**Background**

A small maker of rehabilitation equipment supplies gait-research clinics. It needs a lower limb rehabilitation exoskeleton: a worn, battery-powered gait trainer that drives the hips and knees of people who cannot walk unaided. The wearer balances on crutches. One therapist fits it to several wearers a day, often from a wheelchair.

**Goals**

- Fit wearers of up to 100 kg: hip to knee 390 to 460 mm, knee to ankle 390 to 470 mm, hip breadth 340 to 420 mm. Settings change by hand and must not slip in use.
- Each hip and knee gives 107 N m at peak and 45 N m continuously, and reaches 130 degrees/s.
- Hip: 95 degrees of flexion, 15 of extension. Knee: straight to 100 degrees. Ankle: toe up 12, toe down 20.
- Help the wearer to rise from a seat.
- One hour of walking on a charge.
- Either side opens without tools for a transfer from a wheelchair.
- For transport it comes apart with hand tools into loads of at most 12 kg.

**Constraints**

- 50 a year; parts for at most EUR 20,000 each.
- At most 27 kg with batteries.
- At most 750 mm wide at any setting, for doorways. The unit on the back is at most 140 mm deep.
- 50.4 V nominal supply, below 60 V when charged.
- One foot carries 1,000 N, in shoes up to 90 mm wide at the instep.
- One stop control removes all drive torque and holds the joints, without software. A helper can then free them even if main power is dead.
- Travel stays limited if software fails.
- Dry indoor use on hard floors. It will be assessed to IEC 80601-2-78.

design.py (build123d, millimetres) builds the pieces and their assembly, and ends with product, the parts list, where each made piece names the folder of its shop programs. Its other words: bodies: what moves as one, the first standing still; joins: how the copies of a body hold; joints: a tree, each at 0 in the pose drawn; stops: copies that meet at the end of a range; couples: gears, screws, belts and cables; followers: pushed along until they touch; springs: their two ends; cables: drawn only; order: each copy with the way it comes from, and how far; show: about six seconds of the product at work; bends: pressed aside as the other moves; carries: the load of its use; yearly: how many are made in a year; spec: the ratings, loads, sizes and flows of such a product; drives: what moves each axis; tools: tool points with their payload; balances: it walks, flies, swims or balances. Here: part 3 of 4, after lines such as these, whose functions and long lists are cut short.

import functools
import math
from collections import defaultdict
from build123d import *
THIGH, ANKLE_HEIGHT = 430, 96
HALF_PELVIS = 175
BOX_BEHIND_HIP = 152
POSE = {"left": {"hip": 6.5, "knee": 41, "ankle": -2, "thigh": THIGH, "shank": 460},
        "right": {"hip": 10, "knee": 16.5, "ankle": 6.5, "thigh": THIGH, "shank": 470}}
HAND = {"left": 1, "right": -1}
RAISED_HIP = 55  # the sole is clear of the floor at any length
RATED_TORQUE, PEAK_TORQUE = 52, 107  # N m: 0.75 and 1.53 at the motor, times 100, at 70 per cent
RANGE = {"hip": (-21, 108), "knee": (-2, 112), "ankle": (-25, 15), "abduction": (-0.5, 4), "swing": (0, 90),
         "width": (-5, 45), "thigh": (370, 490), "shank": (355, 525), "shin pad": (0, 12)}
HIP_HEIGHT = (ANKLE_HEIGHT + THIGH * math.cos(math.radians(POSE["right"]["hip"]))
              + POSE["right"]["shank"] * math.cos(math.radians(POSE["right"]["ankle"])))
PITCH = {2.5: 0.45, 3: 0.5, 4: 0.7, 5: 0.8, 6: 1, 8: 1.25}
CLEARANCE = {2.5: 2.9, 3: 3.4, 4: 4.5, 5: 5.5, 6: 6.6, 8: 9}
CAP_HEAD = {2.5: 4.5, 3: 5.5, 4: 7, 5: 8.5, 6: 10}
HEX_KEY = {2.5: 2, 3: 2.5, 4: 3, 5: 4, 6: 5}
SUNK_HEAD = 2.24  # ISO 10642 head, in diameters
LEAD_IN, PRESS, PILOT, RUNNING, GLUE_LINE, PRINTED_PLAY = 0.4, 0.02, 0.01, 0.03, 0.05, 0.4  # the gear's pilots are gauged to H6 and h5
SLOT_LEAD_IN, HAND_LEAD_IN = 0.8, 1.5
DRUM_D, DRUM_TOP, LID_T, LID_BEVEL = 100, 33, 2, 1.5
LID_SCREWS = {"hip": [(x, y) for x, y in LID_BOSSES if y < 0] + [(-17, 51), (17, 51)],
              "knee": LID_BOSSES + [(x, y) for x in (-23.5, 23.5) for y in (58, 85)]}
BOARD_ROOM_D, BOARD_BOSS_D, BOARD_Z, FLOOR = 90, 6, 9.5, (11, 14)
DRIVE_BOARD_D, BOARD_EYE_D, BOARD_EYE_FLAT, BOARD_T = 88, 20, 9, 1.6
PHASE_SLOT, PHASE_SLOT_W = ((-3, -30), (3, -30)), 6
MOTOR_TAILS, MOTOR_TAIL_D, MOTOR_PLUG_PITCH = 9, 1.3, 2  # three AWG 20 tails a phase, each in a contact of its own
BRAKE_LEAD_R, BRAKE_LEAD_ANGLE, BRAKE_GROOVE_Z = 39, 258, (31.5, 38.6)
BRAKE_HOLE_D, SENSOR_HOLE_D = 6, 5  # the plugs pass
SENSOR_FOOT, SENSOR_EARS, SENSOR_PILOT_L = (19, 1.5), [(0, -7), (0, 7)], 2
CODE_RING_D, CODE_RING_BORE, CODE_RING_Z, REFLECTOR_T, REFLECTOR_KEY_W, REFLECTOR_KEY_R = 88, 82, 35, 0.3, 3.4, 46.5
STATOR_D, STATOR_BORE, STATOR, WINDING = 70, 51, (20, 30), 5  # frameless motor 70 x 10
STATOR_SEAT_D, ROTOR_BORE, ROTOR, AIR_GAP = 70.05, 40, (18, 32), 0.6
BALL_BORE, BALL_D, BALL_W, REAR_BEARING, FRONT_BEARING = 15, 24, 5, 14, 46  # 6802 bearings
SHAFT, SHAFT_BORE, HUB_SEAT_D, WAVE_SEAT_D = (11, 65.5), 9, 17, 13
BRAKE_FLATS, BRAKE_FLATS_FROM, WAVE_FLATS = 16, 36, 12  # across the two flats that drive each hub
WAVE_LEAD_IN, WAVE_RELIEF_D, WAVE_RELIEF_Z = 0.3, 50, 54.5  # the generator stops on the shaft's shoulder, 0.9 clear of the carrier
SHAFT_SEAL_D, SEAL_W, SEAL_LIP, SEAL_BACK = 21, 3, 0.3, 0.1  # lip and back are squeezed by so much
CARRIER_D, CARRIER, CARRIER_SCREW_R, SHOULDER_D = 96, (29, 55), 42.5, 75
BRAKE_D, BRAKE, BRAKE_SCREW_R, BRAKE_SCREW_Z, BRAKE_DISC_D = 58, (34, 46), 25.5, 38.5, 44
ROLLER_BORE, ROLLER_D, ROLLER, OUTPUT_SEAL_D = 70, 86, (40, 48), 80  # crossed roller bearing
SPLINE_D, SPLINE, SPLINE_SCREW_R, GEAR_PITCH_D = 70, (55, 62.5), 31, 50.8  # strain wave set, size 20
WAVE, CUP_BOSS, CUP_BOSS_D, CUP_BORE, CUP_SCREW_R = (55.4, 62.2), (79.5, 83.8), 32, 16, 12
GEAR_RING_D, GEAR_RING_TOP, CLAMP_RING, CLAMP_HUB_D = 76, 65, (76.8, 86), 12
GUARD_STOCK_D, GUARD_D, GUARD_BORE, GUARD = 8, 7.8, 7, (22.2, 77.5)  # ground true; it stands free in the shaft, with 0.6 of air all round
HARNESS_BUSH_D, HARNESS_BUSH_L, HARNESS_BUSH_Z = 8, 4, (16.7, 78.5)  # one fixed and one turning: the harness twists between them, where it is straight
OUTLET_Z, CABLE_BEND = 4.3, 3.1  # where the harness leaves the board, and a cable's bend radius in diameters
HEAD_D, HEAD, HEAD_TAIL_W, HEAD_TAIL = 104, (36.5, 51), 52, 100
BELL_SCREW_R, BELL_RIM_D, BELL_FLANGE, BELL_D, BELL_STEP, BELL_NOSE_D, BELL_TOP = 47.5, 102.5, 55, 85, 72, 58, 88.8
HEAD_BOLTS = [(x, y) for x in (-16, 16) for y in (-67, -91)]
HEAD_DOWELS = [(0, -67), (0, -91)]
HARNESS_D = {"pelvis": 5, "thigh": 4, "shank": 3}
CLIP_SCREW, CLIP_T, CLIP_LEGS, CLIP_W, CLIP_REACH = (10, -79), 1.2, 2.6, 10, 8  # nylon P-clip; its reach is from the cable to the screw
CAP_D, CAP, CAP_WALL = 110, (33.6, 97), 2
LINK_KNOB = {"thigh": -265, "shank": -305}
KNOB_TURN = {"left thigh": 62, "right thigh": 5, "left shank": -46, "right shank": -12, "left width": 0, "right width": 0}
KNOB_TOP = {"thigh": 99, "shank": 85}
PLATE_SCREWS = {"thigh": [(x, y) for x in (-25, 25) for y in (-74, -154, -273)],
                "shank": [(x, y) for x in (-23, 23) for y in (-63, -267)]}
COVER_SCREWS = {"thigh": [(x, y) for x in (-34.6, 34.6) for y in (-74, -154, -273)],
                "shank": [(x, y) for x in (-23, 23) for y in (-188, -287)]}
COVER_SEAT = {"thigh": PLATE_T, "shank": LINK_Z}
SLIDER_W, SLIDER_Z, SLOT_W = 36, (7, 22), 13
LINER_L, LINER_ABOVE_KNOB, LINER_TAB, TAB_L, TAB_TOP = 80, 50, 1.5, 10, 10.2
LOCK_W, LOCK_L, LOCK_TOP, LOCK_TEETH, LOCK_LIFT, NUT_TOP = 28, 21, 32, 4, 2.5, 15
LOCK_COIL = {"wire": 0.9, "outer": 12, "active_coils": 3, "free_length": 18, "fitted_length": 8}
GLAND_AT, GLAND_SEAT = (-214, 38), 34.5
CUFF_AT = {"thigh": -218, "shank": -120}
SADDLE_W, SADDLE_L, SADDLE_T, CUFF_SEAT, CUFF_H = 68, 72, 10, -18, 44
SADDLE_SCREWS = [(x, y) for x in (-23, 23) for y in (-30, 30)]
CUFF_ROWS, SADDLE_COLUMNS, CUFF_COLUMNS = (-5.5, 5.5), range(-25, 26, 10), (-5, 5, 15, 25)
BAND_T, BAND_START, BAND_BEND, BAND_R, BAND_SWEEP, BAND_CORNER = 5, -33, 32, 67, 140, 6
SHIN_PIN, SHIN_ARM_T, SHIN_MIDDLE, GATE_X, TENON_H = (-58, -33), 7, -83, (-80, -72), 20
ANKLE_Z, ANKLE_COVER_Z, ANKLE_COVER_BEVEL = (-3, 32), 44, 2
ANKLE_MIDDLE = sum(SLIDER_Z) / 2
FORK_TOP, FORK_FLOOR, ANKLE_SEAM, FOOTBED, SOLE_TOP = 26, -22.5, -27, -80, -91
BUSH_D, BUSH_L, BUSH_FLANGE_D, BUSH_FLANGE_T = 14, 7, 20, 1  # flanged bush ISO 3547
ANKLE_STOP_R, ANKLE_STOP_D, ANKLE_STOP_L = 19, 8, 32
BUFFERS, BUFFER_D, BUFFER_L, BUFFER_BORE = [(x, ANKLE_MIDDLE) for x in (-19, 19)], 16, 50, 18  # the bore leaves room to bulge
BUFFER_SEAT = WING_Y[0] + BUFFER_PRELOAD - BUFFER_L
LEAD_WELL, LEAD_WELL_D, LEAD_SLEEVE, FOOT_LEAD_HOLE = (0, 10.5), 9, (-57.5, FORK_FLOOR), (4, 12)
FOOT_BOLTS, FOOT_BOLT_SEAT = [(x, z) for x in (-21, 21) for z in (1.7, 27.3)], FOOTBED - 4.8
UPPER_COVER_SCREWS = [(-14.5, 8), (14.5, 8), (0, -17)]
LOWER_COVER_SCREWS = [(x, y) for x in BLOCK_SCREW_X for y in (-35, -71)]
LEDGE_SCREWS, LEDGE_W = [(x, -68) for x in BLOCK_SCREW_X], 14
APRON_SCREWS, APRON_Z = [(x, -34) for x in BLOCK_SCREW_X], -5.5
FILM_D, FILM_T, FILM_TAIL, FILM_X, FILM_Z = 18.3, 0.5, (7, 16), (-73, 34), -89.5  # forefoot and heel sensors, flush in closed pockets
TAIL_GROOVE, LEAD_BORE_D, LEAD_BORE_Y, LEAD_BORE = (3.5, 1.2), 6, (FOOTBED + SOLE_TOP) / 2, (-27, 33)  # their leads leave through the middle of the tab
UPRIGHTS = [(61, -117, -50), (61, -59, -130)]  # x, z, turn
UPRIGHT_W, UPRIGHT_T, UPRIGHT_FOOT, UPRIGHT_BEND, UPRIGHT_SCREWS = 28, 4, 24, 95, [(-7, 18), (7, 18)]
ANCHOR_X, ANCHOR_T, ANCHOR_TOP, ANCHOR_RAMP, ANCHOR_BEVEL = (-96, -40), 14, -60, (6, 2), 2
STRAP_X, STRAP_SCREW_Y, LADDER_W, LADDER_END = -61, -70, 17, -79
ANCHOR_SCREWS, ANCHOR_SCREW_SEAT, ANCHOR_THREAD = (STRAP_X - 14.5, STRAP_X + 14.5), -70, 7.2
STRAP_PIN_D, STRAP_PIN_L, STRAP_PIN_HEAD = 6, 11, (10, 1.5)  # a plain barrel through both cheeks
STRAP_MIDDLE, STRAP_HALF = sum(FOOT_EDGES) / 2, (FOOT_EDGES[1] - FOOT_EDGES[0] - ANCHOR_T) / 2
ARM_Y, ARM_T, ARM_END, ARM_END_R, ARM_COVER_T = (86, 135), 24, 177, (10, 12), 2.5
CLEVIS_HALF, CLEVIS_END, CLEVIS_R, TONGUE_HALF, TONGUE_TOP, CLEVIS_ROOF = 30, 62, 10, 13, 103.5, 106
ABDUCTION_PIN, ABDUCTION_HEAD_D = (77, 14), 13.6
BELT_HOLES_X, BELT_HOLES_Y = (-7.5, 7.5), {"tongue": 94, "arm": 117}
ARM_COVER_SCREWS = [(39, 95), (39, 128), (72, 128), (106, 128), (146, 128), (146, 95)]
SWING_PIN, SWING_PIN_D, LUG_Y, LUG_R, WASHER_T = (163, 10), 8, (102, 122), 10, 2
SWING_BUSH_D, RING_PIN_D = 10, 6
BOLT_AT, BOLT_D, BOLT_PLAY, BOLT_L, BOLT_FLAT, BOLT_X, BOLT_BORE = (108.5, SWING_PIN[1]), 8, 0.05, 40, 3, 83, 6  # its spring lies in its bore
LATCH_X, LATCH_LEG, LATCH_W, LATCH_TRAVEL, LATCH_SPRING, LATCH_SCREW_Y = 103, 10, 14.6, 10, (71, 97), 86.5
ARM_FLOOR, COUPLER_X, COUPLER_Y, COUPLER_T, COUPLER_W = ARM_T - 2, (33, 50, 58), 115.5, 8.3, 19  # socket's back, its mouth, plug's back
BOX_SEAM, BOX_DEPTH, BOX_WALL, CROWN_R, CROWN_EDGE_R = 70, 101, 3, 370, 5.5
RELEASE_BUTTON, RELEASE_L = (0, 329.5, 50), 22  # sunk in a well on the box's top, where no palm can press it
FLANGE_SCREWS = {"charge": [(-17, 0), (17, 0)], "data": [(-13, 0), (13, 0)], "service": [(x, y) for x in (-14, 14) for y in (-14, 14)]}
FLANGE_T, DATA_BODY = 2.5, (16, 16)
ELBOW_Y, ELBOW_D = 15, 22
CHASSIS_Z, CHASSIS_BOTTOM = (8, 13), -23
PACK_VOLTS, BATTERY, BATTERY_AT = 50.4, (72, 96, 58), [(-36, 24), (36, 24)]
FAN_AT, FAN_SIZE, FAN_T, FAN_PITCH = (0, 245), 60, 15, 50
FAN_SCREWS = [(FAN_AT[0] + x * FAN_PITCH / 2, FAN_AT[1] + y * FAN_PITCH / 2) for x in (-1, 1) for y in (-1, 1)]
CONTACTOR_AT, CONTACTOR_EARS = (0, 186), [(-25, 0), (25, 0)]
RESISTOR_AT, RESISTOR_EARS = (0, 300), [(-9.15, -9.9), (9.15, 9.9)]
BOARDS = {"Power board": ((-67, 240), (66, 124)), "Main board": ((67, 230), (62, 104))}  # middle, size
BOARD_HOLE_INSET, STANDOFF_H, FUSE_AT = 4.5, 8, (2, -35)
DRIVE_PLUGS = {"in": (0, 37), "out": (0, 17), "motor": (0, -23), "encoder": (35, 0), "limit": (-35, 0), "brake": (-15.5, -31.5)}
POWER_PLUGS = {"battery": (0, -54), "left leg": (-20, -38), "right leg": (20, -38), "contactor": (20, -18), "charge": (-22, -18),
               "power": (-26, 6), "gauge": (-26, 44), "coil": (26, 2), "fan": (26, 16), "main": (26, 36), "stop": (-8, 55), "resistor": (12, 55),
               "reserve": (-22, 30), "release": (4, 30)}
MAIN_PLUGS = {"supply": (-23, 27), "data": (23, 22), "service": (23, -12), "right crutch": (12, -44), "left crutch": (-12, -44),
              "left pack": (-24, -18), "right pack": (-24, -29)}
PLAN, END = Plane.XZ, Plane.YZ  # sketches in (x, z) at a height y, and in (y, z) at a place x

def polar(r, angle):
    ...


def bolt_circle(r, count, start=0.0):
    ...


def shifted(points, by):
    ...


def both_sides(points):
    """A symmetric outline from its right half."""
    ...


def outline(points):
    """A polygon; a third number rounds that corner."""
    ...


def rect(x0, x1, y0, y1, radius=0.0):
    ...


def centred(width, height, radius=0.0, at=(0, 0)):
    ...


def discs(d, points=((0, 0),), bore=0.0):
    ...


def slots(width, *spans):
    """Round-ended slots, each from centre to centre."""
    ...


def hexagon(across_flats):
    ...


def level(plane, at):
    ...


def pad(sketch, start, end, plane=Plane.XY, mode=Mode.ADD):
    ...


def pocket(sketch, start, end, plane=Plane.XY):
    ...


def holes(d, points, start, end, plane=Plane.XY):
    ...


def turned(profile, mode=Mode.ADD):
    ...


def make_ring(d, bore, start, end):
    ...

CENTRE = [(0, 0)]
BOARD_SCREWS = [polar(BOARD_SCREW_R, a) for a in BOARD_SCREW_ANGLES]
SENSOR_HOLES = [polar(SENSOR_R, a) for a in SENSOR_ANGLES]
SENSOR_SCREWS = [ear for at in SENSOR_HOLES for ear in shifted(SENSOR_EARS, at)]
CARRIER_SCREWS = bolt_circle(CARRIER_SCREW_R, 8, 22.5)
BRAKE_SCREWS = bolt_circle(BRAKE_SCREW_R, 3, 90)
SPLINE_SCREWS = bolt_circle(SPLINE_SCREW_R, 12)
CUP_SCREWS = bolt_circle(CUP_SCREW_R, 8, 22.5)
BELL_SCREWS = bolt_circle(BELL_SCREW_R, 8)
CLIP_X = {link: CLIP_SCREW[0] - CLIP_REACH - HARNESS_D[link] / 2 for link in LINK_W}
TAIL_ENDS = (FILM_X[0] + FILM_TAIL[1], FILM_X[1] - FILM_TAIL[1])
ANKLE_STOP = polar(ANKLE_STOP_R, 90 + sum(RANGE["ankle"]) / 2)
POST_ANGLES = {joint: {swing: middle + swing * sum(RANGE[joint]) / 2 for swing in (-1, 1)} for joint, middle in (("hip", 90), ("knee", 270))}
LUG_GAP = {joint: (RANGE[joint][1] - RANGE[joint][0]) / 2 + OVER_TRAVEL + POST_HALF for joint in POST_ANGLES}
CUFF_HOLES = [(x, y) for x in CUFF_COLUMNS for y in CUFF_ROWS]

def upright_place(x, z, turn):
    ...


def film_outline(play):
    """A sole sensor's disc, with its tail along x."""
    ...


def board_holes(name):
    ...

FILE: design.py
def make_box_board(name):
    with BuildPart() as board:
        pad(centred(*BOARDS[name][1], 2), 0, BOARD_T)
        holes(3.2, board_holes(name), 0, BOARD_T)
    return board.part


def make_power_board():
    with BuildPart() as board:
        add(make_box_board("Power board"))
        holes(2.4, [FUSE_AT], 0, BOARD_T)  # for the fuse holder's peg
    return board.part


# ---- Standard parts

def shank_profile(d, length):
    return [(0, -length), (d, -length, 0.12 * d)]


def make_cap_screw(d, length):
    with BuildPart() as screw:
        turned([*shank_profile(d, length), (d, 0), (CAP_HEAD[d], 0), (CAP_HEAD[d], d, 0.1 * d), (0, d)])
        pocket(hexagon(HEX_KEY[d]), 0.45 * d, d)
    return screw.part


def make_sunk_screw(d, length):
    with BuildPart() as screw:
        turned([*shank_profile(d, length), (d, (1 - SUNK_HEAD) * d / 2), (SUNK_HEAD * d, 0), (0, 0)])
        pocket(hexagon(HEX_KEY[d] - 0.5), -0.44 * d, 0)
    return screw.part


def make_button_screw(d, length):
    with BuildPart() as screw:
        turned([*shank_profile(d, length), (d, 0), (1.9 * d, 0), (1.9 * d, 0.08 * d), (1.7 * d, 0.22 * d), (0.8 * d, 0.55 * d), (0, 0.55 * d)])
        pocket(hexagon(HEX_KEY[d] - 0.5), 0.15 * d, d)
    return screw.part


def make_flange_screw():
    with BuildPart() as screw:
        turned([(0, -6.5), (0.4, -6.5), (2.2, -4.7), (2.2, 0), (4.2, 0), (4.2, 1.1), (2.8, 1.8), (0, 1.8)])
    return screw.part


def binding_post(d, length):
    """Either half of a barrel screw: a flat head with a hexagon socket."""
    head_d, head_t = STRAP_PIN_HEAD
    with BuildPart() as half:
        turned([(0, -length), (d, -length, 0.3), (d, 0), (head_d, 0), (head_d, head_t, 0.5), (0, head_t)])
        pocket(hexagon(2.5), 0.1, head_t)
    return half.part


def make_strap_pin():
    with BuildPart() as barrel:
        add(binding_post(STRAP_PIN_D, STRAP_PIN_L))
        holes(4, CENTRE, -STRAP_PIN_L, -2)
    return barrel.part


def make_dowel(d, length):
    with BuildPart() as pin:
        turned([(0, 0), (d, 0, 0.1 * d), (d, length, 0.1 * d), (0, length)])
    return pin.part


def make_insert(d, length):
    return make_ring(d + 1, d, -length, 0)


def make_standoff():
    with BuildPart() as post:
        pad(hexagon(5.5), 0, STANDOFF_H)
        pad(discs(3), -5, 0)
        holes(3, CENTRE, 2, STANDOFF_H)
    return post.part


def make_race(d, bore, start, end):
    with BuildPart() as race:
        turned([(bore, start, 0.3), (d, start, 0.3), (d, end, 0.3), (bore, end, 0.3)])
    return race.part


def make_flanged_bush(bore, d, length, flange_d):
    with BuildPart() as bush:
        turned([(bore + 0.02, BUSH_FLANGE_T - length), (d + PRESS, BUSH_FLANGE_T - length, LEAD_IN), (d + PRESS, 0), (flange_d, 0),
                (flange_d, BUSH_FLANGE_T), (bore + 0.02, BUSH_FLANGE_T, LEAD_IN)])
    return bush.part


def make_circlip(groove_d):
    with BuildPart() as clip:
        pad(discs(groove_d + 4, bore=groove_d), 0, 1)
        pocket(rect(-1, 1, -10, 0), 0, 1)
    return clip.part


# ---- Bought parts inside a leg

def make_stator_stack():
    with BuildPart() as stack:
        pad(discs(STATOR_D, bore=STATOR_BORE), *STATOR)
        with Locations((0, 0, sum(STATOR) / 2)):
            with PolarLocations(STATOR_BORE / 2, 18):
                Box(2.4, 1.2, STATOR[1] - STATOR[0], mode=Mode.SUBTRACT)
    return stack.part


def make_stator_windings():
    outer, inner = STATOR_D - 4, STATOR_BORE + 2.6
    with BuildPart() as windings:
        for root, tip in ((STATOR[0], STATOR[0] - WINDING), (STATOR[1], STATOR[1] + WINDING)):
            turned([(inner, root), (outer, root), (outer, tip, 1.5), (inner, tip, 1.5)])
    return windings.part


def make_motor_rotor():
    d = STATOR_BORE - 2 * AIR_GAP
    with BuildPart() as rotor:
        add(make_race(d, ROTOR_BORE, *ROTOR))
        with Locations((0, 0, sum(ROTOR) / 2)):
            with PolarLocations(d / 2, 20):
                Box(5, 0.5, ROTOR[1] - ROTOR[0], mode=Mode.SUBTRACT)  # between the magnets
    return rotor.part


def flatted_hub(hub_d, d, flats, start, end, lead_in):
    """A hub whose bore has two driving flats, and a lead-in at its start."""
    with BuildPart() as hub:
        pad(discs(hub_d), start, end)
        pocket(discs(d) & centred(2 * d, flats), start, end)
        chamfer(hub.faces().sort_by(Axis.Z)[0].inner_wires()[0].edges(), lead_in)
    return hub.part


def make_brake_body():
    with BuildPart() as body:  # coil, armature and friction flange
        pad(discs(BRAKE_D, bore=24), *BRAKE)
        pocket(discs(BRAKE_D, bore=44), BRAKE[0], BRAKE[0] + 1.8)
        holes(BRAKE_DISC_D + 1, CENTRE, BRAKE[1] - 3.6, BRAKE[1] - 1.5)
        holes(2.7, BRAKE_SCREWS, *BRAKE)
        holes(5, BRAKE_SCREWS, BRAKE[0], BRAKE_SCREW_Z)
    return body.part


def make_brake_disc():
    with BuildPart() as disc:
        pad(discs(BRAKE_DISC_D, bore=23), BRAKE[1] - 3.55, BRAKE[1] - 1.55)
        add(flatted_hub(23, HUB_SEAT_D, BRAKE_FLATS, BRAKE[0] + 3, BRAKE[1] - 1.55, SLOT_LEAD_IN))
    return disc.part


def make_circular_spline():
    with BuildPart() as ring:  # its fine teeth are drawn as a smooth face
        turned([(GEAR_PITCH_D + 0.1, SPLINE[0]), (SPLINE_D, SPLINE[0], 0.7), (SPLINE_D, SPLINE[1], 0.7), (GEAR_PITCH_D + 0.1, SPLINE[1])])
        holes(3.5, SPLINE_SCREWS, *SPLINE)
    return ring.part


def make_flexspline():
    outer, inner, floor = GEAR_PITCH_D - 0.4, GEAR_PITCH_D - 2.2, CUP_BOSS[1] - 1
    with BuildPart() as cup:
        turned([(inner, WAVE[0]), (outer, WAVE[0]), (outer, SPLINE[1]), (outer - 0.6, SPLINE[1] + 0.6), (outer - 0.6, floor, 2), (CUP_BOSS_D, floor), (CUP_BOSS_D, CUP_BOSS[1]),
                (CUP_BORE, CUP_BOSS[1]), (CUP_BORE, CUP_BOSS[0], 0.5), (CUP_BOSS_D, CUP_BOSS[0]), (CUP_BOSS_D, floor - 0.6), (inner, floor - 0.6, 1.7)])
        holes(CLEARANCE[5], CUP_SCREWS, *CUP_BOSS)
    return cup.part


def make_wave_generator():
    with BuildPart() as plug:
        add(flatted_hub(GEAR_PITCH_D - 2.5, WAVE_SEAT_D, WAVE_FLATS, *WAVE, WAVE_LEAD_IN))
        chamfer(plug.edges().group_by(SortBy.LENGTH)[-1], 0.3)
        pocket(discs(44.5, bore=38.8), WAVE[1] - 1.5, WAVE[1])  # between the races of its thin bearing
    return plug.part


def make_guard_seal():
    face, back = SHAFT[1], SHAFT[1] + SEAL_W
    with BuildPart() as ring:  # its lip runs on the shaft's end and keeps the grease out of the bore
        turned([(GUARD_D - 0.1, face + 1), (9.4, face + 1), (11.2, face - SEAL_LIP), (12, face + 0.2), (9.6, face + 1.8), (12, face + 1.8), (12, back), (GUARD_D - 0.1, back)])
    return ring.part


def make_harness_bush(link):
    bore, d, neck = HARNESS_D[link], HARNESS_BUSH_D + 2 * SEAL_BACK, GUARD[1] - HARNESS_BUSH_Z[1]
    with BuildPart() as bush:  # its neck lines the shoulder that it stops on; its slit is squeezed shut
        turned([(bore, neck, 0.3), (GUARD_BORE, neck, 0.3), (GUARD_BORE, 0), (d, 0, 0.3), (d, HARNESS_BUSH_L, 0.3), (bore, HARNESS_BUSH_L, 1)])
    return bush.part


def make_joint_sensor(width, length, height):
    with BuildPart() as sensor:  # its lead leaves through the pilot
        pad(centred(width, length, 1), 0, height)
        pad(centred(width, SENSOR_FOOT[0], 2), 0, SENSOR_FOOT[1])
        turned([(0, -SENSOR_PILOT_L), (SENSOR_HOLE_D - RUNNING, -SENSOR_PILOT_L, 0.3), (SENSOR_HOLE_D - RUNNING, 0), (0, 0)])
        holes(2.7, SENSOR_EARS, 0, SENSOR_FOOT[1])
    return sensor.part


def make_harness_clip(link):
    screw_x, loop, bend = HARNESS_D[link] / 2 + CLIP_REACH, (HARNESS_D[link] + CLIP_T) / 2, 1 + CLIP_T / 2
    end, eye, upper = screw_x + CLIP_W / 2, loop + CLIP_T / 2, CLIP_LEGS - CLIP_T / 2
    fall = math.degrees(math.asin((eye - upper - bend) / (loop + bend)))
    bend_x = polar(loop + bend, fall)[0]
    with BuildPart() as clip:
        with BuildLine(PLAN) as path:
            Line((end, CLIP_T / 2), (0, CLIP_T / 2))
            CenterArc((0, eye), loop, -90, -270 - fall)
            CenterArc((bend_x, upper + bend), bend, 180 - fall, 90 + fall)
            Line((bend_x, upper), (end, upper))
        with BuildSketch(level(END, end)):
            add(rect(-CLIP_W / 2, CLIP_W / 2, 0, CLIP_T))
        sweep(path=path.line)
        holes(4.4, [(screw_x, 0)], 0, CLIP_LEGS)
        fillet(clip.edges().filter_by(Axis.Z).group_by(Axis.X)[-1], 0.4 * CLIP_W)
    return clip.part


def make_leg_coupler():
    with BuildPart() as socket:
        pad(centred(COUPLER_T, COUPLER_W, 0.5), *COUPLER_X[:2], END)
    return socket.part


def make_leg_coupler_plug():
    (_, mouth, back), side = COUPLER_X, -COUPLER_T / 2
    with BuildPart() as plug:  # what stands out of the socket, with the rocker of its latch
        pad(centred(COUPLER_T, COUPLER_W, 0.5), mouth, back, END)
        pad(outline([(mouth - 5, side - 0.2), (mouth - 5, side - 2), (back, side - 2.7), (back, side - 1.7), (mouth + 3, side - 1.4), (mouth + 3, side),
                     (mouth + 1.5, side), (mouth + 1.5, side - 1.2), (mouth - 3.5, side - 1.2), (mouth - 3.5, side - 0.2)]), -2.5, 2.5)
    return plug.part


def make_sole_sensor():
    with BuildPart() as film:
        pad(film_outline(0), 0, FILM_T)
    return film.part


def make_block(width, height, depth, radius=0.0):
    with BuildPart() as block:
        pad(centred(width, height, radius), 0, depth)
    return block.part


# ---- Bought knobs, pins and straps

def lobes(count, d, waist, tip):
    """A knob's grip: round tips with hollows between them."""
    with BuildSketch() as sketch:
        with BuildLine():
            for k in range(count):
                a, step, spread = 360 * k / count, 360 / count, math.degrees(tip / (d / 2 - tip))
                ThreePointArc(polar(d / 2 - 0.7 * tip, a - spread), polar(d / 2, a), polar(d / 2 - 0.7 * tip, a + spread))
                ThreePointArc(polar(d / 2 - 0.7 * tip, a + spread), polar(waist / 2, a + step / 2), polar(d / 2 - 0.7 * tip, a + step - spread))
        make_face()
    return sketch.sketch


def make_knob(grip, height, thickness, hub_d, stud_d, stud_length):
    across, root = 2 * grip.bounding_box().max.X + 1, height - thickness - 7
    with BuildPart() as knob:  # its lobes sweep up out of the hub
        pad(grip, root, height)
        turned([(0, root), (hub_d, root), (across, height - thickness + 2), (across, height, 2.5), (0, height)], Mode.INTERSECT)
        turned([*shank_profile(stud_d, stud_length), (stud_d, 0), (hub_d, 0), (hub_d, root), (0, root)])
    return knob.part


def make_leg_knob(link):
    return make_knob(lobes(3, 58, 25, 4.5), KNOB_TOP[link] - LOCK_TOP, 10, 16, 8, 25)


def make_lock_pin(d, grip):
    with BuildPart() as pin:
        turned([(0, -grip - 8), (d - 0.05, -grip - 8, 1), (d - 0.05, 0), (d + 4, 0), (d + 4, 1), (0, 1)])
        with Locations(*[(way * (d / 2 - 0.7), 0, -grip - 1) for way in (-1, 1)]):
            Sphere(1.1)
    return pin.part


def make_pin_sleeve():
    with BuildPart() as sleeve:
        turned([(0, 1), (15, 1, 2), (15, 19), (0, 19)])
    return sleeve.part


def make_pin_handle():
    with BuildSketch() as wing:
        with BuildLine():
            ThreePointArc((5, 29), (13, 32), (19, 31))
            ThreePointArc((19, 29.5), (13, 30), (5, 25.5))
            Line((19, 31), (19, 29.5))
            Line((5, 25.5), (5, 29))
        make_face()
        mirror(about=Plane.YZ)
    with BuildPart() as handle:
        pad(wing.sketch, -6, 6, PLAN)
        pad(slots(11, ((-13, 0), (13, 0))), 19, 33, mode=Mode.INTERSECT)
        turned([(0, 19), (14, 19), (14, 26), (17, 30), (6, 31), (6, 33), (0, 33)])
    return handle.part


def make_ring_pin():
    with BuildPart() as pin:
        add(make_lock_pin(RING_PIN_D, CUFF_H))
        pad(discs(9), 1, 24)
        with Locations(Pos(0, 0, 33) * Rot(90, 0, 0)):
            Torus(12, 1)
    return pin.part


def make_grommet():
    with BuildPart() as grommet:
        turned([(6, -5.2), (11.2, -5.2), (11.2, -4), (10, -4), (10, 0), (17, 0), (16, 3), (12, 4.5), (9, 4.5), (9, 1), (6, 1)])
        pad(discs(7), -1, 0)  # closed membrane
    return grommet.part


def make_ladder_strap():
    """One side of the foot strap; its middle lies on z = 0."""
    radius, knee, sweep = 40, -28, 62
    with BuildPart() as strap:
        pad(rect(-LADDER_W / 2, LADDER_W / 2, LADDER_END, knee), STRAP_HALF - 1.5, STRAP_HALF + 1.5)
        revolve(strap.faces().sort_by(Axis.Y)[-1], Axis((0, knee, STRAP_HALF - radius), (-1, 0, 0)), sweep)
        teeth = [Pos(0, y, STRAP_HALF + 1.5) for y in range(ANCHOR_TOP + 2, knee, 4)]
        teeth += [Pos(0, knee, STRAP_HALF - radius) * Rot(-a, 0, 0) * Pos(0, 0, radius + 1.5) for a in range(3, 42, 6)]
        with Locations(*teeth):
            Box(LADDER_W - 4, 2, 2, mode=Mode.SUBTRACT)
        holes(STRAP_PIN_D, [(0, STRAP_SCREW_Y)], 0, 2 * STRAP_HALF)
        pocket(discs(400, [(-158, 0)], 340), -20, 20, END)  # its end runs into the instep band
    return strap.part


def make_instep_band():
    end = STRAP_HALF + ANCHOR_T / 2
    with BuildPart() as band:
        pad(discs(350, [(-158, 0)], 340), -30, 30, END)
        pad(outline(both_sides([(16, -end, 6), (26, -25, 60), (26, 25, 60), (16, end, 6)])), -20, 30, PLAN, Mode.INTERSECT)
    return band.part


def make_ratchet_buckle():
    with BuildPart() as buckle:
        pad(outline([(5, 16), (20, 14), (27, 22, 2), (25, 34), (19, 38), (20, 52, 1), (16, 53), (0, 48)]), -14, 14, END)
        pocket(outline([(20, 10), (30, 10), (30, 30), (21, 30)]), -10, 10, END)
        holes(350, [(-158, 0)], -14, 14, END)
    return buckle.part


# ---- Bought parts of the box

def make_battery():
    with BuildPart() as pack:  # fourteen 18650 cells
        pad(centred(*BATTERY[:2]), 0, BATTERY[2])
        fillet(pack.edges().filter_by(Axis.Y), 4)
    return pack.part


def make_fan_frame():
    with BuildPart() as frame:
        pad(centred(FAN_SIZE, FAN_SIZE, 4), 0, FAN_T)
        holes(FAN_SIZE - 3, CENTRE, 0, FAN_T)
        pad(discs(29) + slots(3, *[((0, 0), p) for p in bolt_circle(28.2, 3, 45)]), 0, 2.4)
        holes(4.3, shifted(FAN_SCREWS, (-FAN_AT[0], -FAN_AT[1])), 0, FAN_T)
    return frame.part


def make_fan_rotor():
    with BuildPart() as rotor:
        pad(discs(29), 2.4, FAN_T - 1)
        with Locations((0, 0, 8.5)):
            with PolarLocations(20, 7):
                Box(14, 13, 1, rotation=(40, 0, 0))
    return rotor.part


def make_contactor():
    with BuildPart() as relay:
        pad(centred(38, 30, 3), 0, 34)
        pad(slots(12, CONTACTOR_EARS), 0, 3)
        holes(4.5, CONTACTOR_EARS, 0, 3)
        pad(discs(6, [(-9, 6), (9, 6)]) + discs(3, [(-9, -8), (9, -8)]), 34, 38)  # main and coil terminals
    return relay.part


def make_brake_resistor():
    with BuildPart() as resistor:
        pad(centred(28, 13), 0, 14)
        pad(centred(28, 27), 0, 3)
        holes(3.2, RESISTOR_EARS, 0, 3)
        pad(discs(3, [(0, 8)]), -24, 24, END)
    return resistor.part


def make_resistor_thermostat():
    with BuildPart() as switch:  # on the resistor's back
        pad(centred(16, 12, 2), 14, 21)
        pad(discs(2.5, [(x, 17.5) for x in (-4, 4)]), -11, -6, PLAN)
    return switch.part


def make_release_button():
    with BuildPart() as button:
        turned([(0, -RELEASE_L), (14, -RELEASE_L), (14, -10), (16, -10), (16, 0), (18, 0), (18, 2, 0.8), (0, 2)])
    return button.part


def make_stop_body():
    with BuildPart() as body:
        turned([(0, -34), (15, -34), (15, -12), (16, -12), (16, 0), (20, 0), (20, 4), (0, 4)])
    return body.part


def make_stop_head():
    with BuildPart() as head:
        turned([(0, 4), (22, 4), (25, 10), (23, 11), (27, 12.5), (28, 17), (26, 18), (29.5, 19.5), (30, 25, 1.5), (0, 26)])
    return head.part


def make_panel_nut(d):
    with BuildPart() as nut:
        pad(hexagon(d + 4), 0, 3)
        holes(d, CENTRE, 0, 3)
    return nut.part


def make_power_button():
    with BuildPart() as button:
        turned([(0, -24), (17, -24), (17, -12), (19, -12), (19, 0), (24, 0), (24, 5, 1), (19, 5), (19, 6, 0.5), (0, 6)])
    return button.part


def make_capped_socket(name, d, height, flange):
    with BuildPart() as socket:
        turned([(0, -18), (d - 3, -18), (d - 3, -10), (d, -10), (d, 0), (d + 2, 0), (d + 2, 8), (d + 6, 8), (d + 6, height, 1.5), (0, height)])
        pad(flange, 0, FLANGE_T)
        holes(2.5, FLANGE_SCREWS[name], 0, FLANGE_T)
        pad(centred(8, 8, 1, (0, d / 2 + 4)), FLANGE_T, height - 1)  # the cap's hinge
    return socket.part


def make_data_socket():
    with BuildPart() as socket:
        pad(centred(34, 21, 1.5), 0, FLANGE_T)
        pad(centred(*DATA_BODY), -18, 0)
        pocket(centred(12, 11), -8, FLANGE_T)
        holes(2.5, FLANGE_SCREWS["data"], 0, FLANGE_T)
    return socket.part


def make_charge_gauge(width, height, window):
    with BuildPart() as module:
        pad(centred(width + 2.5, height + 2.5, 1), 0, 1)
        pad(centred(width, height), -18, 0)
        pad(outline(both_sides([(width / 2, -8), (width / 2 + 0.7, -BOX_WALL - 0.1)])), -3, 3, PLAN)  # catches
        pocket(centred(*window[:2]), 1 - window[2], 1)
    return module.part


def make_cable_elbow():
    straight, radius = 23, 22
    with BuildPart() as elbow:
        pad(discs(ELBOW_D), 0, straight)
        revolve(elbow.faces().sort_by(Axis.Z)[-1], Axis((0, radius, straight), (-1, 0, 0)), 90)
        with Locations(Pos(0, radius + 3, straight + radius) * Rot(90, 0, 0)):
            Cylinder(ELBOW_D / 2 + 1.5, 8)
            Cylinder(ELBOW_D / 2 - 3, 8, mode=Mode.SUBTRACT)
        pad(hexagon(27), 0, 6)
        pad(discs(26), 9, 17)
        pad(discs(ELBOW_D + 2), straight - 3, straight - 1)
        pad(discs(20), -9, 0)
    return elbow.part


# ---- Where each copy stands, what it moves with, and how it goes in

PLACES, BODIES = defaultdict(list), defaultdict(list)
FASTENERS, JOINS, JOINTS, STOPS, COUPLES, FOLLOWERS, SPRINGS, BENDS, DRIVES, TOOLS, CABLES = {}, [], [], [], [], [], [], [], [], [], []
OUT, IN, UP, DOWN = (0, 0, 1), (0, 0, -1), (0, 1, 0), (0, -1, 0)
STANDARDS = {"Cap screw": "ISO4762", "Sunk screw": "ISO10642", "Button screw": "ISO7380", "Insert": "INSERT"}
UNDONE = 360 * LOCK_LIFT / PITCH[8]  # a knob turned so far lets the teeth ride over the notches
UPWARD = Rot(-90, 0, 0)  # turns a part's z onto the frame's y
BACK = Plane((BOX_BEHIND_HIP, 0, HIP_HEIGHT), x_dir=(0, 1, 0), z_dir=(1, 0, 0)).location


def point(frame, x=0.0, y=0.0, z=0.0):
    return [round(v, 4) for v in (frame * Pos(x, y, z)).position]


def direction(frame, vector):
    return [round(v, 7) for v in (frame * Pos(vector)).position - frame.position]


def put(piece, body, place, onto=None, join=None):
    PLACES[piece].append(place)
    name = f"{piece}-{len(PLACES[piece])}"
    BODIES[body].append(name)
    if join:
        JOINS.append([name, onto, join])
    return name


def step(names, frame=None, come_from=None, travel=60):
    names = [names] if isinstance(names, str) else names
    return {"put": names, "from": direction(frame, come_from), "travel": travel} if frame else {"put": names}


def group(name, steps, frame=None, come_from=None, travel=100):
    return [{"group": name, "steps": steps}, step("@" + name, frame, come_from, travel)]


def screws(kind, d, length, body, frame, points, z, head_side, onto=None):
    """Screws or inserts whose heads bear at z, and the step that puts them in."""
    piece = f"{kind} M{d}x{length}"
    FASTENERS[piece] = {"bought": f"{STANDARDS[kind]} M{d}x{length}", "finish": "brass" if onto else "blackened steel"}
    turn = Rot(0, 0 if head_side == OUT else 180, 0)
    return step([put(piece, body, frame * Pos(x, y, z) * turn, onto, onto and "press") for x, y in points], frame, head_side, length + 10)


def joint(name, kind, on, moves, frame, at, axis, travel=None, **more):
    JOINTS.append({"name": name, "type": kind, "on": on, "moves": moves, "at": point(frame, *at), "axis": direction(frame, axis),
                   **({"range": list(travel)} if travel else {}), **more})


def stops(name, between, *values):
    STOPS.extend({"joint": name, "at": value, "between": between} for value in values)


def from_pose(side, name):
    return [end - POSE[side][name] for end in RANGE[name]]


def raised(side):
    return {f"{side} hip": RAISED_HIP - POSE[side]["hip"]}


def cable(d, *runs, finish="black rubber"):
    """A cable along straight runs (body, frame, corner, corner, ...), with a bend at each corner."""
    corners = [(body, Vector(point(frame, *p))) for body, frame, *places in runs for p in places]
    ways = [(b[1] - a[1]).normalized() for a, b in zip(corners, corners[1:])]
    through = [(*corners[0], ways[0])]
    for (body, at), before, after in zip(corners[1:], ways, ways[1:]):
        half = math.radians(before.get_angle(after)) / 2
        reach, sag = CABLE_BEND * d * math.tan(half), CABLE_BEND * d * (1 / math.cos(half) - 1)
        if reach < 0.3:
            through.append((body, at, after))
            continue
        through += [(body, at - before * reach, before), (body, at + (after - before).normalized() * sag, (before + after).normalized()),
                    (body, at + after * reach, after)]
    through.append((*corners[-1], ways[-1]))
    CABLES.append({"d": d, "finish": finish, "through": [[body, [round(v, 3) for v in at], [round(v, 4) for v in way]] for body, at, way in through]})


def drive_plug(name, z=4.8):
    return (*DRIVE_PLUGS[name], z)

def joint_module(side, kind, upper, lower, fixed, turning):
    """Motor, brake, gear and sensors of a hip or knee: its housing's name and its steps."""
    name = f"{side} {kind}"
    spinning = f"{name} rotor"
    housing = put(f"{kind.title()} housing", upper, fixed)
    carrier = put("Gear carrier", upper, fixed)
    shaft = put("Rotor shaft", spinning, fixed)
    head = put("Link head", lower, turning)
    stator = [put("Stator stack", upper, fixed, housing, "glue"), put("Stator windings", upper, fixed)]
    rotor = put("Motor rotor", spinning, fixed, shaft, "glue")
    wave, flexspline = put("Wave generator", spinning, fixed), put("Flexspline", lower, turning)
    clamp_ring = put("Clamp ring", lower, turning)
    guard = put("Guard tube", lower, turning, clamp_ring, "glue")
    scale_ring = put("Joint encoder ring", lower, turning, head, "glue")
    board = put("Drive board", upper, fixed * Pos(0, 0, BOARD_Z) * Rot(0, 180, 0))
    guide, bush = put("Harness guide", upper, fixed, board, "glue"), "Harness bush" if kind == "hip" else "Lead bush"
    rear, front = [[put("Rotor bearing outer ring", upper, fixed * Pos(0, 0, z), holder, "press"), put("Rotor bearing inner ring", spinning, fixed * Pos(0, 0, z), shaft, fit)]
                   for z, holder, fit in ((REAR_BEARING, housing, "press"), (FRONT_BEARING, carrier, None))]
    swing = HAND[side] * (1 if kind == "knee" else -1)
    rotor_steps = [step(shaft), step(rotor, fixed, IN)]
    carrier_steps = [step(carrier), step(front, fixed, IN), step(put("Shaft seal", upper, fixed, carrier, "press"), fixed, OUT),
                     step([put("Brake body", upper, fixed), put("Brake disc", spinning, fixed)], fixed, IN),
                     screws("Cap screw", 2.5, 12, upper, fixed, BRAKE_SCREWS, BRAKE_SCREW_Z, IN)]
    low, high = [z - 0.75 for z in BRAKE_GROOVE_Z]
    for aside, colour in ((-0.6, "red"), (0.6, "black")):
        way = [(r, aside, z) for r, z in ((BRAKE_D / 2, high), (34.2, high), (34.2, low), (BRAKE_LEAD_R + 1.5, low), (BRAKE_LEAD_R + 1.5, 5.5))]
        cable(1, (upper, fixed * Rot(0, 0, BRAKE_LEAD_ANGLE), *way), (upper, fixed * Pos(aside, 0, 0), drive_plug("brake", 5.5)), finish=f"{colour} plastic")
    for k in range(MOTOR_TAILS):  # they pass the slot in two rows
        x, y, contact = k - MOTOR_TAILS // 2, PHASE_SLOT[0][1] + (0.8 if k % 2 else -0.8), MOTOR_PLUG_PITCH * (k + 1 - MOTOR_TAILS / 2)
        cable(MOTOR_TAIL_D, (upper, fixed, (x, y, STATOR[0] - WINDING), (x, y, 6.3), (contact, DRIVE_PLUGS["motor"][1], 6.8)), finish="red plastic")
    for at, plug in zip(SENSOR_HOLES, ("encoder", "limit")):
        cable(1.6, (upper, fixed, (*at, CARRIER[0] - SENSOR_PILOT_L), (*at, 5.5), drive_plug(plug, 5.5)))

    steps = [
        step(housing), step(rear, fixed, OUT), step(stator, fixed, OUT),
        *group(f"{name} rotor set", rotor_steps, fixed, OUT),
        step(put("Rotor encoder magnet", spinning, fixed, shaft, "glue"), fixed, IN),
        *group(f"{name} carrier set", carrier_steps, fixed, OUT),
        step(put("Stop post", upper, fixed * Rot(0, 0, POST_ANGLES[kind][swing] - 90), housing, "glue"), fixed, OUT),
        screws("Sunk screw", 4, 12, upper, fixed, CARRIER_SCREWS, DRUM_TOP, OUT),
        step([put(piece, upper, fixed * Pos(*at, CARRIER[0])) for piece, at in zip(("Joint encoder reader", "Limit sensor"), SENSOR_HOLES)], fixed, OUT),
        screws("Cap screw", 2.5, 6, upper, fixed, SENSOR_SCREWS, CARRIER[0] + SENSOR_FOOT[1], OUT),
        *group(f"{name} head set", [
            step(head), step(put("Output seal", lower, turning, head, "press"), turning, IN), step(scale_ring, turning, IN),
            step(put(f"{kind.title()} limit reflector", lower, turning * Pos(0, 0, CODE_RING_Z - REFLECTOR_T / 2) * Rot(90 - 90 * swing, 0, 0), scale_ring, "glue"), turning, IN),
            step([put("Output bearing outer ring", lower, turning), put("Output bearing inner ring", upper, fixed)], turning, OUT)], fixed, OUT),
        step(wave, fixed, OUT),
        step(put("Circlip", spinning, fixed * Pos(0, 0, WAVE[1]), shaft, "snap"), fixed, OUT),
        step([put("Inner shim", upper, fixed), put("Outer shim", lower, turning)], fixed, OUT),
        step(put("Circular spline", upper, fixed), fixed, OUT), step(put("Gear ring", upper, fixed), fixed, OUT),
        screws("Cap screw", 3, 16, upper, fixed, SPLINE_SCREWS, GEAR_RING_TOP, OUT),
        *group(f"{name} bell set", [
            step(put("Output bell", lower, turning)), step(flexspline, turning, IN), step(clamp_ring, turning, IN),
            screws("Cap screw", 5, 12, lower, turning, CUP_SCREWS, CLAMP_RING[0], IN),
            step(guard, turning, IN), step(put("Guard seal", lower, turning, guard, "press"), turning, IN)], turning, OUT),
        screws("Cap screw", 4, 12, lower, turning, BELL_SCREWS, BELL_FLANGE, OUT),
        step(board, fixed, IN),
        screws("Cap screw", 2.5, 6, upper, fixed, BOARD_SCREWS, BOARD_Z - BOARD_T, IN), step(guide, fixed, IN),
        # the harness is threaded, and a slit bush is laid round it at each end
        step(put(bush, upper, fixed * Pos(0, 0, HARNESS_BUSH_Z[0] + HARNESS_BUSH_L) * Rot(180, 0, 0), guide, "press"), fixed, IN),
        step(put(bush, lower, turning * Pos(0, 0, HARNESS_BUSH_Z[1]), clamp_ring, "press"), turning, OUT)]
    joint(name, "hinge", upper, lower, fixed, (0, 0, sum(ROLLER) / 2), (0, 0, swing), from_pose(side, kind))
    joint(spinning, "hinge", upper, spinning, fixed, (0, 0, ROTOR[1]), (0, 0, swing))
    COUPLES.append({"follows": spinning, "drive": name, "ratio": -100, "between": [wave, flexspline], "unit": True})
    DRIVES.append({"joint": name, "by": [stator[0], rotor], "rated": RATED_TORQUE, "peak": PEAK_TORQUE, "speed": 150, "brake": True})
    return housing, steps


def inner_plate(kind, body, frame):
    return [step(put(f"{kind.title()} inner plate", body, frame), frame, IN), screws("Sunk screw", 2.5, 8, body, frame, LID_SCREWS[kind], 0, IN)]


def cuff(side, link, frame):
    body, middle = f"{side} {link}", frame * Pos(0, CUFF_AT[link], 0)
    place = middle * Rot(0, 0, 90 - 90 * HAND[side])
    used = [(x, y) for x, y in CUFF_HOLES if x in (CUFF_COLUMNS[0], CUFF_COLUMNS[-1])]
    steps = [step(put(f"{link.title()} cuff saddle", body, middle), frame, IN), screws("Cap screw", 3, 16, body, middle, SADDLE_SCREWS, -6, IN)]
    if link == "thigh":
        return steps + [step(put("Thigh cuff", body, place), frame, IN), screws("Sunk screw", 4, 10, body, place, used, CUFF_SEAT - BAND_T, IN)]
    sliding, turning, forward = f"{side} shin pad", f"{side} shin knob", place * Pos(0, 0, SHIN_MIDDLE) * Rot(0, -90, 0)
    arm, shell = put("Shin arm", body, place), put("Shin pad", sliding, place)
    gate = put("Shin gate", body, place)  # with its pin pulled it comes off, to let the leg in; that is no joint here
    knob = put("Shin knob", turning, forward * Pos(0, 0, -GATE_X[0]))
    joint(sliding, "slide", body, sliding, place, (GATE_X[1], 0, SHIN_MIDDLE), IN, RANGE["shin pad"], after={turning: 90}, holds_by=[shell, gate])
    joint(turning, "screw", sliding, turning, forward, (0, 0, -GATE_X[1]), OUT, (0, 7 * 360), pitch=PITCH[6], comes_out=True)
    stops(sliding, [knob, gate], *RANGE["shin pad"])
    return steps + [
        step(arm, frame, IN), screws("Sunk screw", 4, 12, body, place, used, CUFF_SEAT - SHIN_ARM_T, IN),
        *group(f"{side} shin gate", [step(shell), screws("Insert", 6, 7, sliding, forward, CENTRE, -GATE_X[1], OUT, shell), step(gate, forward, OUT),
                                     step(knob, forward, OUT)], frame, IN),
        step(put("Ring pin", body, place * Pos(SHIN_PIN[0], 0, SHIN_PIN[1]) * Rot(0, 0, 90 - 90 * HAND[side]) * Pos(0, CUFF_H / 2, 0) * Rot(0, 40 * HAND[side], 0) * UPWARD, arm, "snap"), frame, UP)]  # its sprung balls catch


def detent(name, on, toothed, slider, top):
    """A toothed piece under a knob, sprung into a slider's notches; top lies on its upper face. Gives the spring's step."""
    floor = top * Pos(0, 0, -LOCK_COIL["fitted_length"])
    spring = put("Lock spring", f"{name} lock", floor)
    joint(f"{name} lock", "slide", on, f"{name} lock", floor, (0, 0, 1), OUT, (0, LOCK_LIFT))
    FOLLOWERS.append({"joint": f"{name} lock", "between": [toothed, slider], "toward": -1})
    SPRINGS.append({"copy": spring, "from": [f"{name} lock", point(floor)], "to": [f"{name} knob", point(top)]})
    return step(spring, top, OUT)


def telescopic_link(side, link, frame, slider_frame):
    """Housing, slider and lock, bolted under the link head: the slider's name and the steps."""
    body, sliding, knob_y = f"{side} {link}", f"{side} {link} slider", LINK_KNOB[link]
    lock = frame * Pos(0, knob_y, 0)
    housing, slider = put(f"{link.title()} housing", body, frame), put(f"{link.title()} slider", sliding, slider_frame)
    block, nut = put("Lock block", f"{body} lock", lock), put("Lock nut", body, lock)
    liners = [step(put("Slide liner", body, lock * Pos(0, LINER_ABOVE_KNOB, 0) * Rot(0, 0, 90 - 90 * way)), frame, (way, 0, 0), 20) for way in (1, -1)]
    steps = [step(housing), *group(f"{sliding} set", [step(slider), *liners], frame, IN), step(nut, frame, IN),
             step(put(f"{link.title()} closing plate", body, frame), frame, IN), screws("Button screw", 3, 10, body, frame, PLATE_SCREWS[link], 0, IN),
             step(block, frame, OUT), detent(body, body, block, slider, lock * Pos(0, 0, LOCK_TOP)),
             step([put("Dowel 5x20", body, frame * Pos(*at, HEAD[0] - 10), housing, "press") for at in HEAD_DOWELS], frame, OUT)]
    joint(f"{body} knob", "screw", body, f"{body} knob", lock, (0, 0, SLIDER_Z[0]), OUT, (0, 7 * 360), pitch=PITCH[8], comes_out=True)
    joint(f"{body} length", "slide", body, sliding, lock, (0, LINER_ABOVE_KNOB, sum(SLIDER_Z) / 2), DOWN, from_pose(side, link),
          after={**raised(side), f"{body} knob": UNDONE}, holds_by=[nut, slider])  # the lock block's teeth carry the load
    stops(f"{body} length", [slider, nut], *from_pose(side, link))
    return slider, [*group(f"{body} link", steps, frame, IN), screws("Cap screw", 6, 25, body, frame, HEAD_BOLTS, HEAD[1], OUT),
                    step(put(f"{link.title()} harness clip", body, frame * Pos(CLIP_X[link], CLIP_SCREW[1], HEAD[1])), frame, OUT),
                    screws("Cap screw", 4, 8, body, frame, [CLIP_SCREW], HEAD[1] + CLIP_LEGS, OUT)]


def link_covers(side, link, frame):
    body, hand = f"{side} {link}", HAND[side]
    cap, cover = put("Joint cap", body, frame), put(f"{side.title()} thigh cover" if link == "thigh" else "Shank cover", body, frame)
    JOINS.append([cap, next(name for name in BODIES[body] if name.startswith("Link head")), "snap"])
    cap_steps = [step(cap), step(put("Cap ring", body, frame * Pos(0, 0, CAP[1] - 0.8), cap, "glue"), frame, OUT)]
    cover_steps = [step(cover), screws("Insert", 3, 6, body, frame, COVER_SCREWS[link], COVER_SEAT[link], IN, cover),
                   step(put(f"{link.title()} strip", body, frame, cover, "glue"), frame, OUT)]
    if link == "thigh":
        cap_steps.append(step(put("Cap bow", body, frame * Pos(0, 0, CAP[1]) * Rot(0, 0, 90 - 90 * hand), cap, "glue"), frame, OUT))
        cover_steps.append(step(put("Grommet", body, frame * Pos(-hand * GLAND_SEAT, *GLAND_AT) * Rot(0, -90 * hand, 0), cover, "snap"), frame, (-hand, 0, 0)))
    return [*group(f"{body} cap", cap_steps, frame, OUT), *group(f"{body} cover", cover_steps, frame, OUT),
            screws("Cap screw", 3, 10 if link == "thigh" else 35, body, frame, COVER_SCREWS[link], 0, IN),
            step(put(f"{link.title()} knob", f"{body} knob", frame * Pos(0, LINK_KNOB[link], LOCK_TOP) * Rot(0, 0, KNOB_TURN[body])), frame, OUT),
            *cuff(side, link, frame)]


def ankle_and_foot(side, slider, ankle, frame):
    body, hand, title = f"{side} foot", HAND[side], side.title()
    plate, block, fork = [put(f"{title} {piece}", body, frame) for piece in ("foot plate", "ankle block", "ankle fork")]
    above = frame * UPWARD

    def from_above(points):
        return [(hand * x, -z) for x, z in points]

    buffers = [put("Ankle spring", body, above * Pos(*at, BUFFER_SEAT), block, "glue") for at in from_above(BUFFERS)]
    sleeve = put("Lead sleeve", body, above * Pos(LEAD_WELL[0], -LEAD_WELL[1], 0), block, "glue")  # the lead slides in it at every step
    steps = [step(plate), step(block, frame, UP), step(sleeve, frame, UP), step(fork, frame, UP),
             screws("Cap screw", 5, 70, body, above, from_above(FOOT_BOLTS), FOOT_BOLT_SEAT, IN),
             step(buffers, frame, UP, 100), step(put("Sole amplifier", body, frame * Pos(0, -68, 21), block, "glue"), frame, OUT),
             step(put("Inner ankle cover", body, frame), frame, UP, 120), screws("Cap screw", 3, 12, body, frame, LEDGE_SCREWS, -6, IN),
             screws("Sunk screw", 3, 8, body, frame, APRON_SCREWS, APRON_Z, IN)]
    for x, z, turn in UPRIGHTS:
        place = frame * upright_place(hand * x, z, hand * turn)
        steps += [step(put("Heel upright", body, place), frame, UP), screws("Sunk screw", 3, 8, body, place * UPWARD, from_above(UPRIGHT_SCREWS), UPRIGHT_T, OUT)]
    films = [put("Sole sensor", body, above * Pos(hand * x, -FILM_Z, SOLE_TOP) * Rot(0, 0, 90 - 90 * hand * way), plate, "glue") for x, way in zip(FILM_X, (1, -1))]
    sole = put("Sole", body, frame * Pos(0, SOLE_TOP if hand > 0 else -ANKLE_HEIGHT, 0) * Rot(0, 0, 90 - 90 * hand) * PLAN.location, plate, "glue")
    steps += [step(films, frame, DOWN), step(sole, frame, DOWN),
              step(put("Lead plug", body, frame * Pos(hand * FOOT_LEAD_HOLE[0], LEAD_BORE_Y, LEAD_BORE[1] - LEAD_BORE_D), plate, "press"), frame, OUT)]
    middle = frame * Pos(hand * STRAP_X, 0, STRAP_MIDDLE)
    strap, strap_screws = [put("Instep band", body, middle)], []
    for way in (1, -1):
        z = STRAP_MIDDLE + way * STRAP_HALF
        steps += [step(put("Strap anchor", body, frame * Pos(0, 0, z) * Rot(0, 90 - 90 * hand, 0)), frame, UP),
                  screws("Cap screw", 4, 16, body, above, from_above([(x, z) for x in ANCHOR_SCREWS]), ANCHOR_SCREW_SEAT, OUT)]
        strap += [put(piece, body, middle * Rot(0, 90 - 90 * way, 0)) for piece in ("Ladder strap", "Ratchet buckle")]
        for piece, facing in (("Strap pin", -way), ("Strap screw", way)):
            head = middle * Pos(0, STRAP_SCREW_Y, way * STRAP_HALF) * Rot(0, 90 - 90 * facing, 0) * Pos(0, 0, STRAP_PIN_L / 2)
            strap_screws.append(step(put(piece, body, head), head, OUT, 20))
    steps += [step(strap, frame, UP), *strap_screws]
    lead_x, lead_z = hand * FOOT_LEAD_HOLE[0], FOOT_LEAD_HOLE[1]
    groove_y = SOLE_TOP + TAIL_GROOVE[1] / 2
    for end, aside in zip(TAIL_ENDS, (-0.6, 0.6)):
        x = lead_x + hand * aside
        cable(0.8, (body, frame, (hand * end, groove_y, FILM_Z), (x, groove_y, FILM_Z), (x, groove_y, LEAD_BORE[0] - 1), (x, LEAD_BORE_Y, LEAD_BORE[0] + 1),
                    (x, LEAD_BORE_Y, lead_z), (x, -70, lead_z), (x, -70, 21)))
    joint(f"{side} ankle", "hinge", f"{side} shank slider", body, ankle, (0, 0, ANKLE_MIDDLE), (0, 0, -hand), from_pose(side, "ankle"), after=raised(side), holds_by=[buffers[0], slider])
    stop_pin = put("Dowel 8x32", body, frame * Pos(hand * ANKLE_STOP[0], ANKLE_STOP[1], ANKLE_MIDDLE - ANKLE_STOP_L / 2), fork, "press")
    stops(f"{side} ankle", [stop_pin, slider], *from_pose(side, "ankle"))
    BENDS.extend([buffer, slider] for buffer in buffers)
    faces = [ankle * Pos(0, 0, z) * Rot(0, turn, 0) for z, turn in zip(SLIDER_Z, (180, 0))]
    return [*[step(put("Ankle bush", f"{side} shank slider", face, slider, "press"), face, OUT) for face in faces], *group(f"{side} foot set", steps, ankle, DOWN),
            step(put("Ankle pin", body, frame * Pos(0, 0, ANKLE_Z[0])), frame, IN, 40), step(stop_pin, frame, IN, 40),
            step(put("Ankle washer", body, frame * Pos(0, 0, ANKLE_Z[1])), frame, OUT), screws("Cap screw", 5, 10, body, frame, CENTRE, ANKLE_Z[1] + 1.2, OUT),
            step([put("Upper ankle cover", body, frame), put("Lower ankle cover", body, frame)], frame, OUT),
            screws("Cap screw", 3, 12, body, frame, UPPER_COVER_SCREWS + LOWER_COVER_SCREWS, ANKLE_COVER_Z - 4.5, OUT)]


def belt_screws(piece, body, frame):
    return screws("Sunk screw", 4, 10, body, frame, [(x, BELT_HOLES_Y[piece]) for x in BELT_HOLES_X], ARM_T, OUT)


def pelvic_arm(side, frame):
    """The swing-out arm with its latch and the leg's sideways stop, pinned to the slider."""
    body, hand, title = f"{side} arm", HAND[side], side.title()
    slider, sliding = f"{title} pelvic slider-1", f"{side} pelvic slider"
    latch, rear = frame * Pos(hand * LATCH_X, 0, BOLT_AT[1]), (hand, 0, 0)
    arm, slide = put(f"{title} pelvic arm", body, frame), put("Latch slide", f"{side} latch", latch)
    spring_ends = [(hand * x, *BOLT_AT) for x in LATCH_SPRING]
    spring = put("Latch spring", body, frame * Pos(spring_ends[0]) * Rot(0, 90 * hand, 0))
    bolt = put("Latch bolt", f"{side} latch", frame * Pos(hand * BOLT_X, *BOLT_AT) * Rot(0, 90 * hand, 0))
    rubber = put("Abduction pad", body, frame * Pos(0, CLEVIS_ROOF, 0) * PLAN.location, arm, "glue")
    hip_housing = f"Hip housing-{len(PLACES['Abduction pad'])}"
    hinge = frame * Pos(hand * SWING_PIN[0], 0, SWING_PIN[1]) * Rot(0, 20 * hand, 0) * UPWARD
    top = hinge * Pos(0, 0, ARM_Y[1])
    # With the arm swung open and its cover off, the plug is drawn and its harness lifted out; then the pin is pulled and the leg comes off
    lane = frame * Pos(0, COUPLER_Y, ARM_FLOOR - COUPLER_W / 2) * Rot(0, 90 - 90 * hand, 0)
    coupler = [put("Leg coupler", body, lane, arm, "glue"), put("Leg coupler plug", body, lane)]
    steps = [step(arm), step(coupler, frame, IN), step(spring, frame, rear, 125), step(bolt, frame, rear, 115), step(slide, frame, DOWN),
             screws("Cap screw", 4, 25, f"{side} latch", latch * UPWARD, CENTRE, LATCH_SCREW_Y, IN), step(put(f"{title} arm cover", body, frame), frame, IN),
             screws("Sunk screw", 3, 8, body, frame, [(hand * x, y) for x, y in ARM_COVER_SCREWS], 0, IN),
             belt_screws("arm", body, frame), step(rubber, frame, DOWN)]
    joint(f"{side} swing", "hinge", sliding, body, frame, (hand * SWING_PIN[0], sum(LUG_Y) / 2, SWING_PIN[1]), (0, hand, 0), RANGE["swing"],
          after={f"{side} latch": LATCH_TRAVEL}, holds_by=[bolt, slider])
    joint(f"{side} latch", "slide", body, f"{side} latch", frame, spring_ends[1], (-hand, 0, 0), (0, LATCH_TRAVEL))
    stops(f"{side} swing", [arm, slider], *RANGE["swing"])
    stops(f"{side} latch", [slide, arm], 0, LATCH_TRAVEL)
    joint(f"{side} abduction", "hinge", body, f"{side} hip drum", frame, (0, *ABDUCTION_PIN), (-1, 0, 0), RANGE["abduction"], after=raised(side), holds_by=[rubber, hip_housing])
    stops(f"{side} abduction", [hip_housing, arm], *RANGE["abduction"])
    BENDS.append([rubber, hip_housing])
    SPRINGS.append({"copy": spring, "from": [body, point(frame, *spring_ends[0])], "to": [f"{side} latch", point(frame, *spring_ends[1])]})
    return [step(put("Swing bush", sliding, hinge, slider, "press"), frame, UP),
            step(put("Thrust washer", sliding, hinge * Pos(0, 0, LUG_Y[1]), slider, "glue"), frame, UP),
            step(put("Thrust washer", sliding, hinge * Pos(0, 0, LUG_Y[0] - WASHER_T), slider, "glue"), frame, DOWN, 25),
            *group(f"{side} arm set", steps, frame, (-hand, 0, 0)),
            step([put("Swing pin", body, top, arm, "snap"), put("Swing pin sleeve", body, top), put("Swing pin handle", body, top)], frame, UP, 70)]  # its balls lock until its button is pressed


def hip_frame(side):
    return Plane((0, -HAND[side] * HALF_PELVIS, HIP_HEIGHT), x_dir=(HAND[side], 0, 0), z_dir=(0, -HAND[side], 0)).location


def box_plug(board, name, height):
    """The last two corners of a cable that comes down on a plug of a board in the box."""
    (x, y), = shifted([{"Power board": POWER_PLUGS, "Main board": MAIN_PLUGS}[board][name]], BOARDS[board][0])
    return (x, y, height), (x, y, CHASSIS_Z[1] + STANDOFF_H + BOARD_T + 2)


def over_bell(link):
    """A harness's corners from the joint's axis, over the bell, to beyond its clip."""
    x, y, z = CLIP_X[link], CLIP_SCREW[1], HEAD[1] + CLIP_T + HARNESS_D[link] / 2
    return (0, 0, BELL_TOP + 3.5), (0, -35, BELL_TOP + 3.5), (x, y + 21, z), (x, y - 23, z)
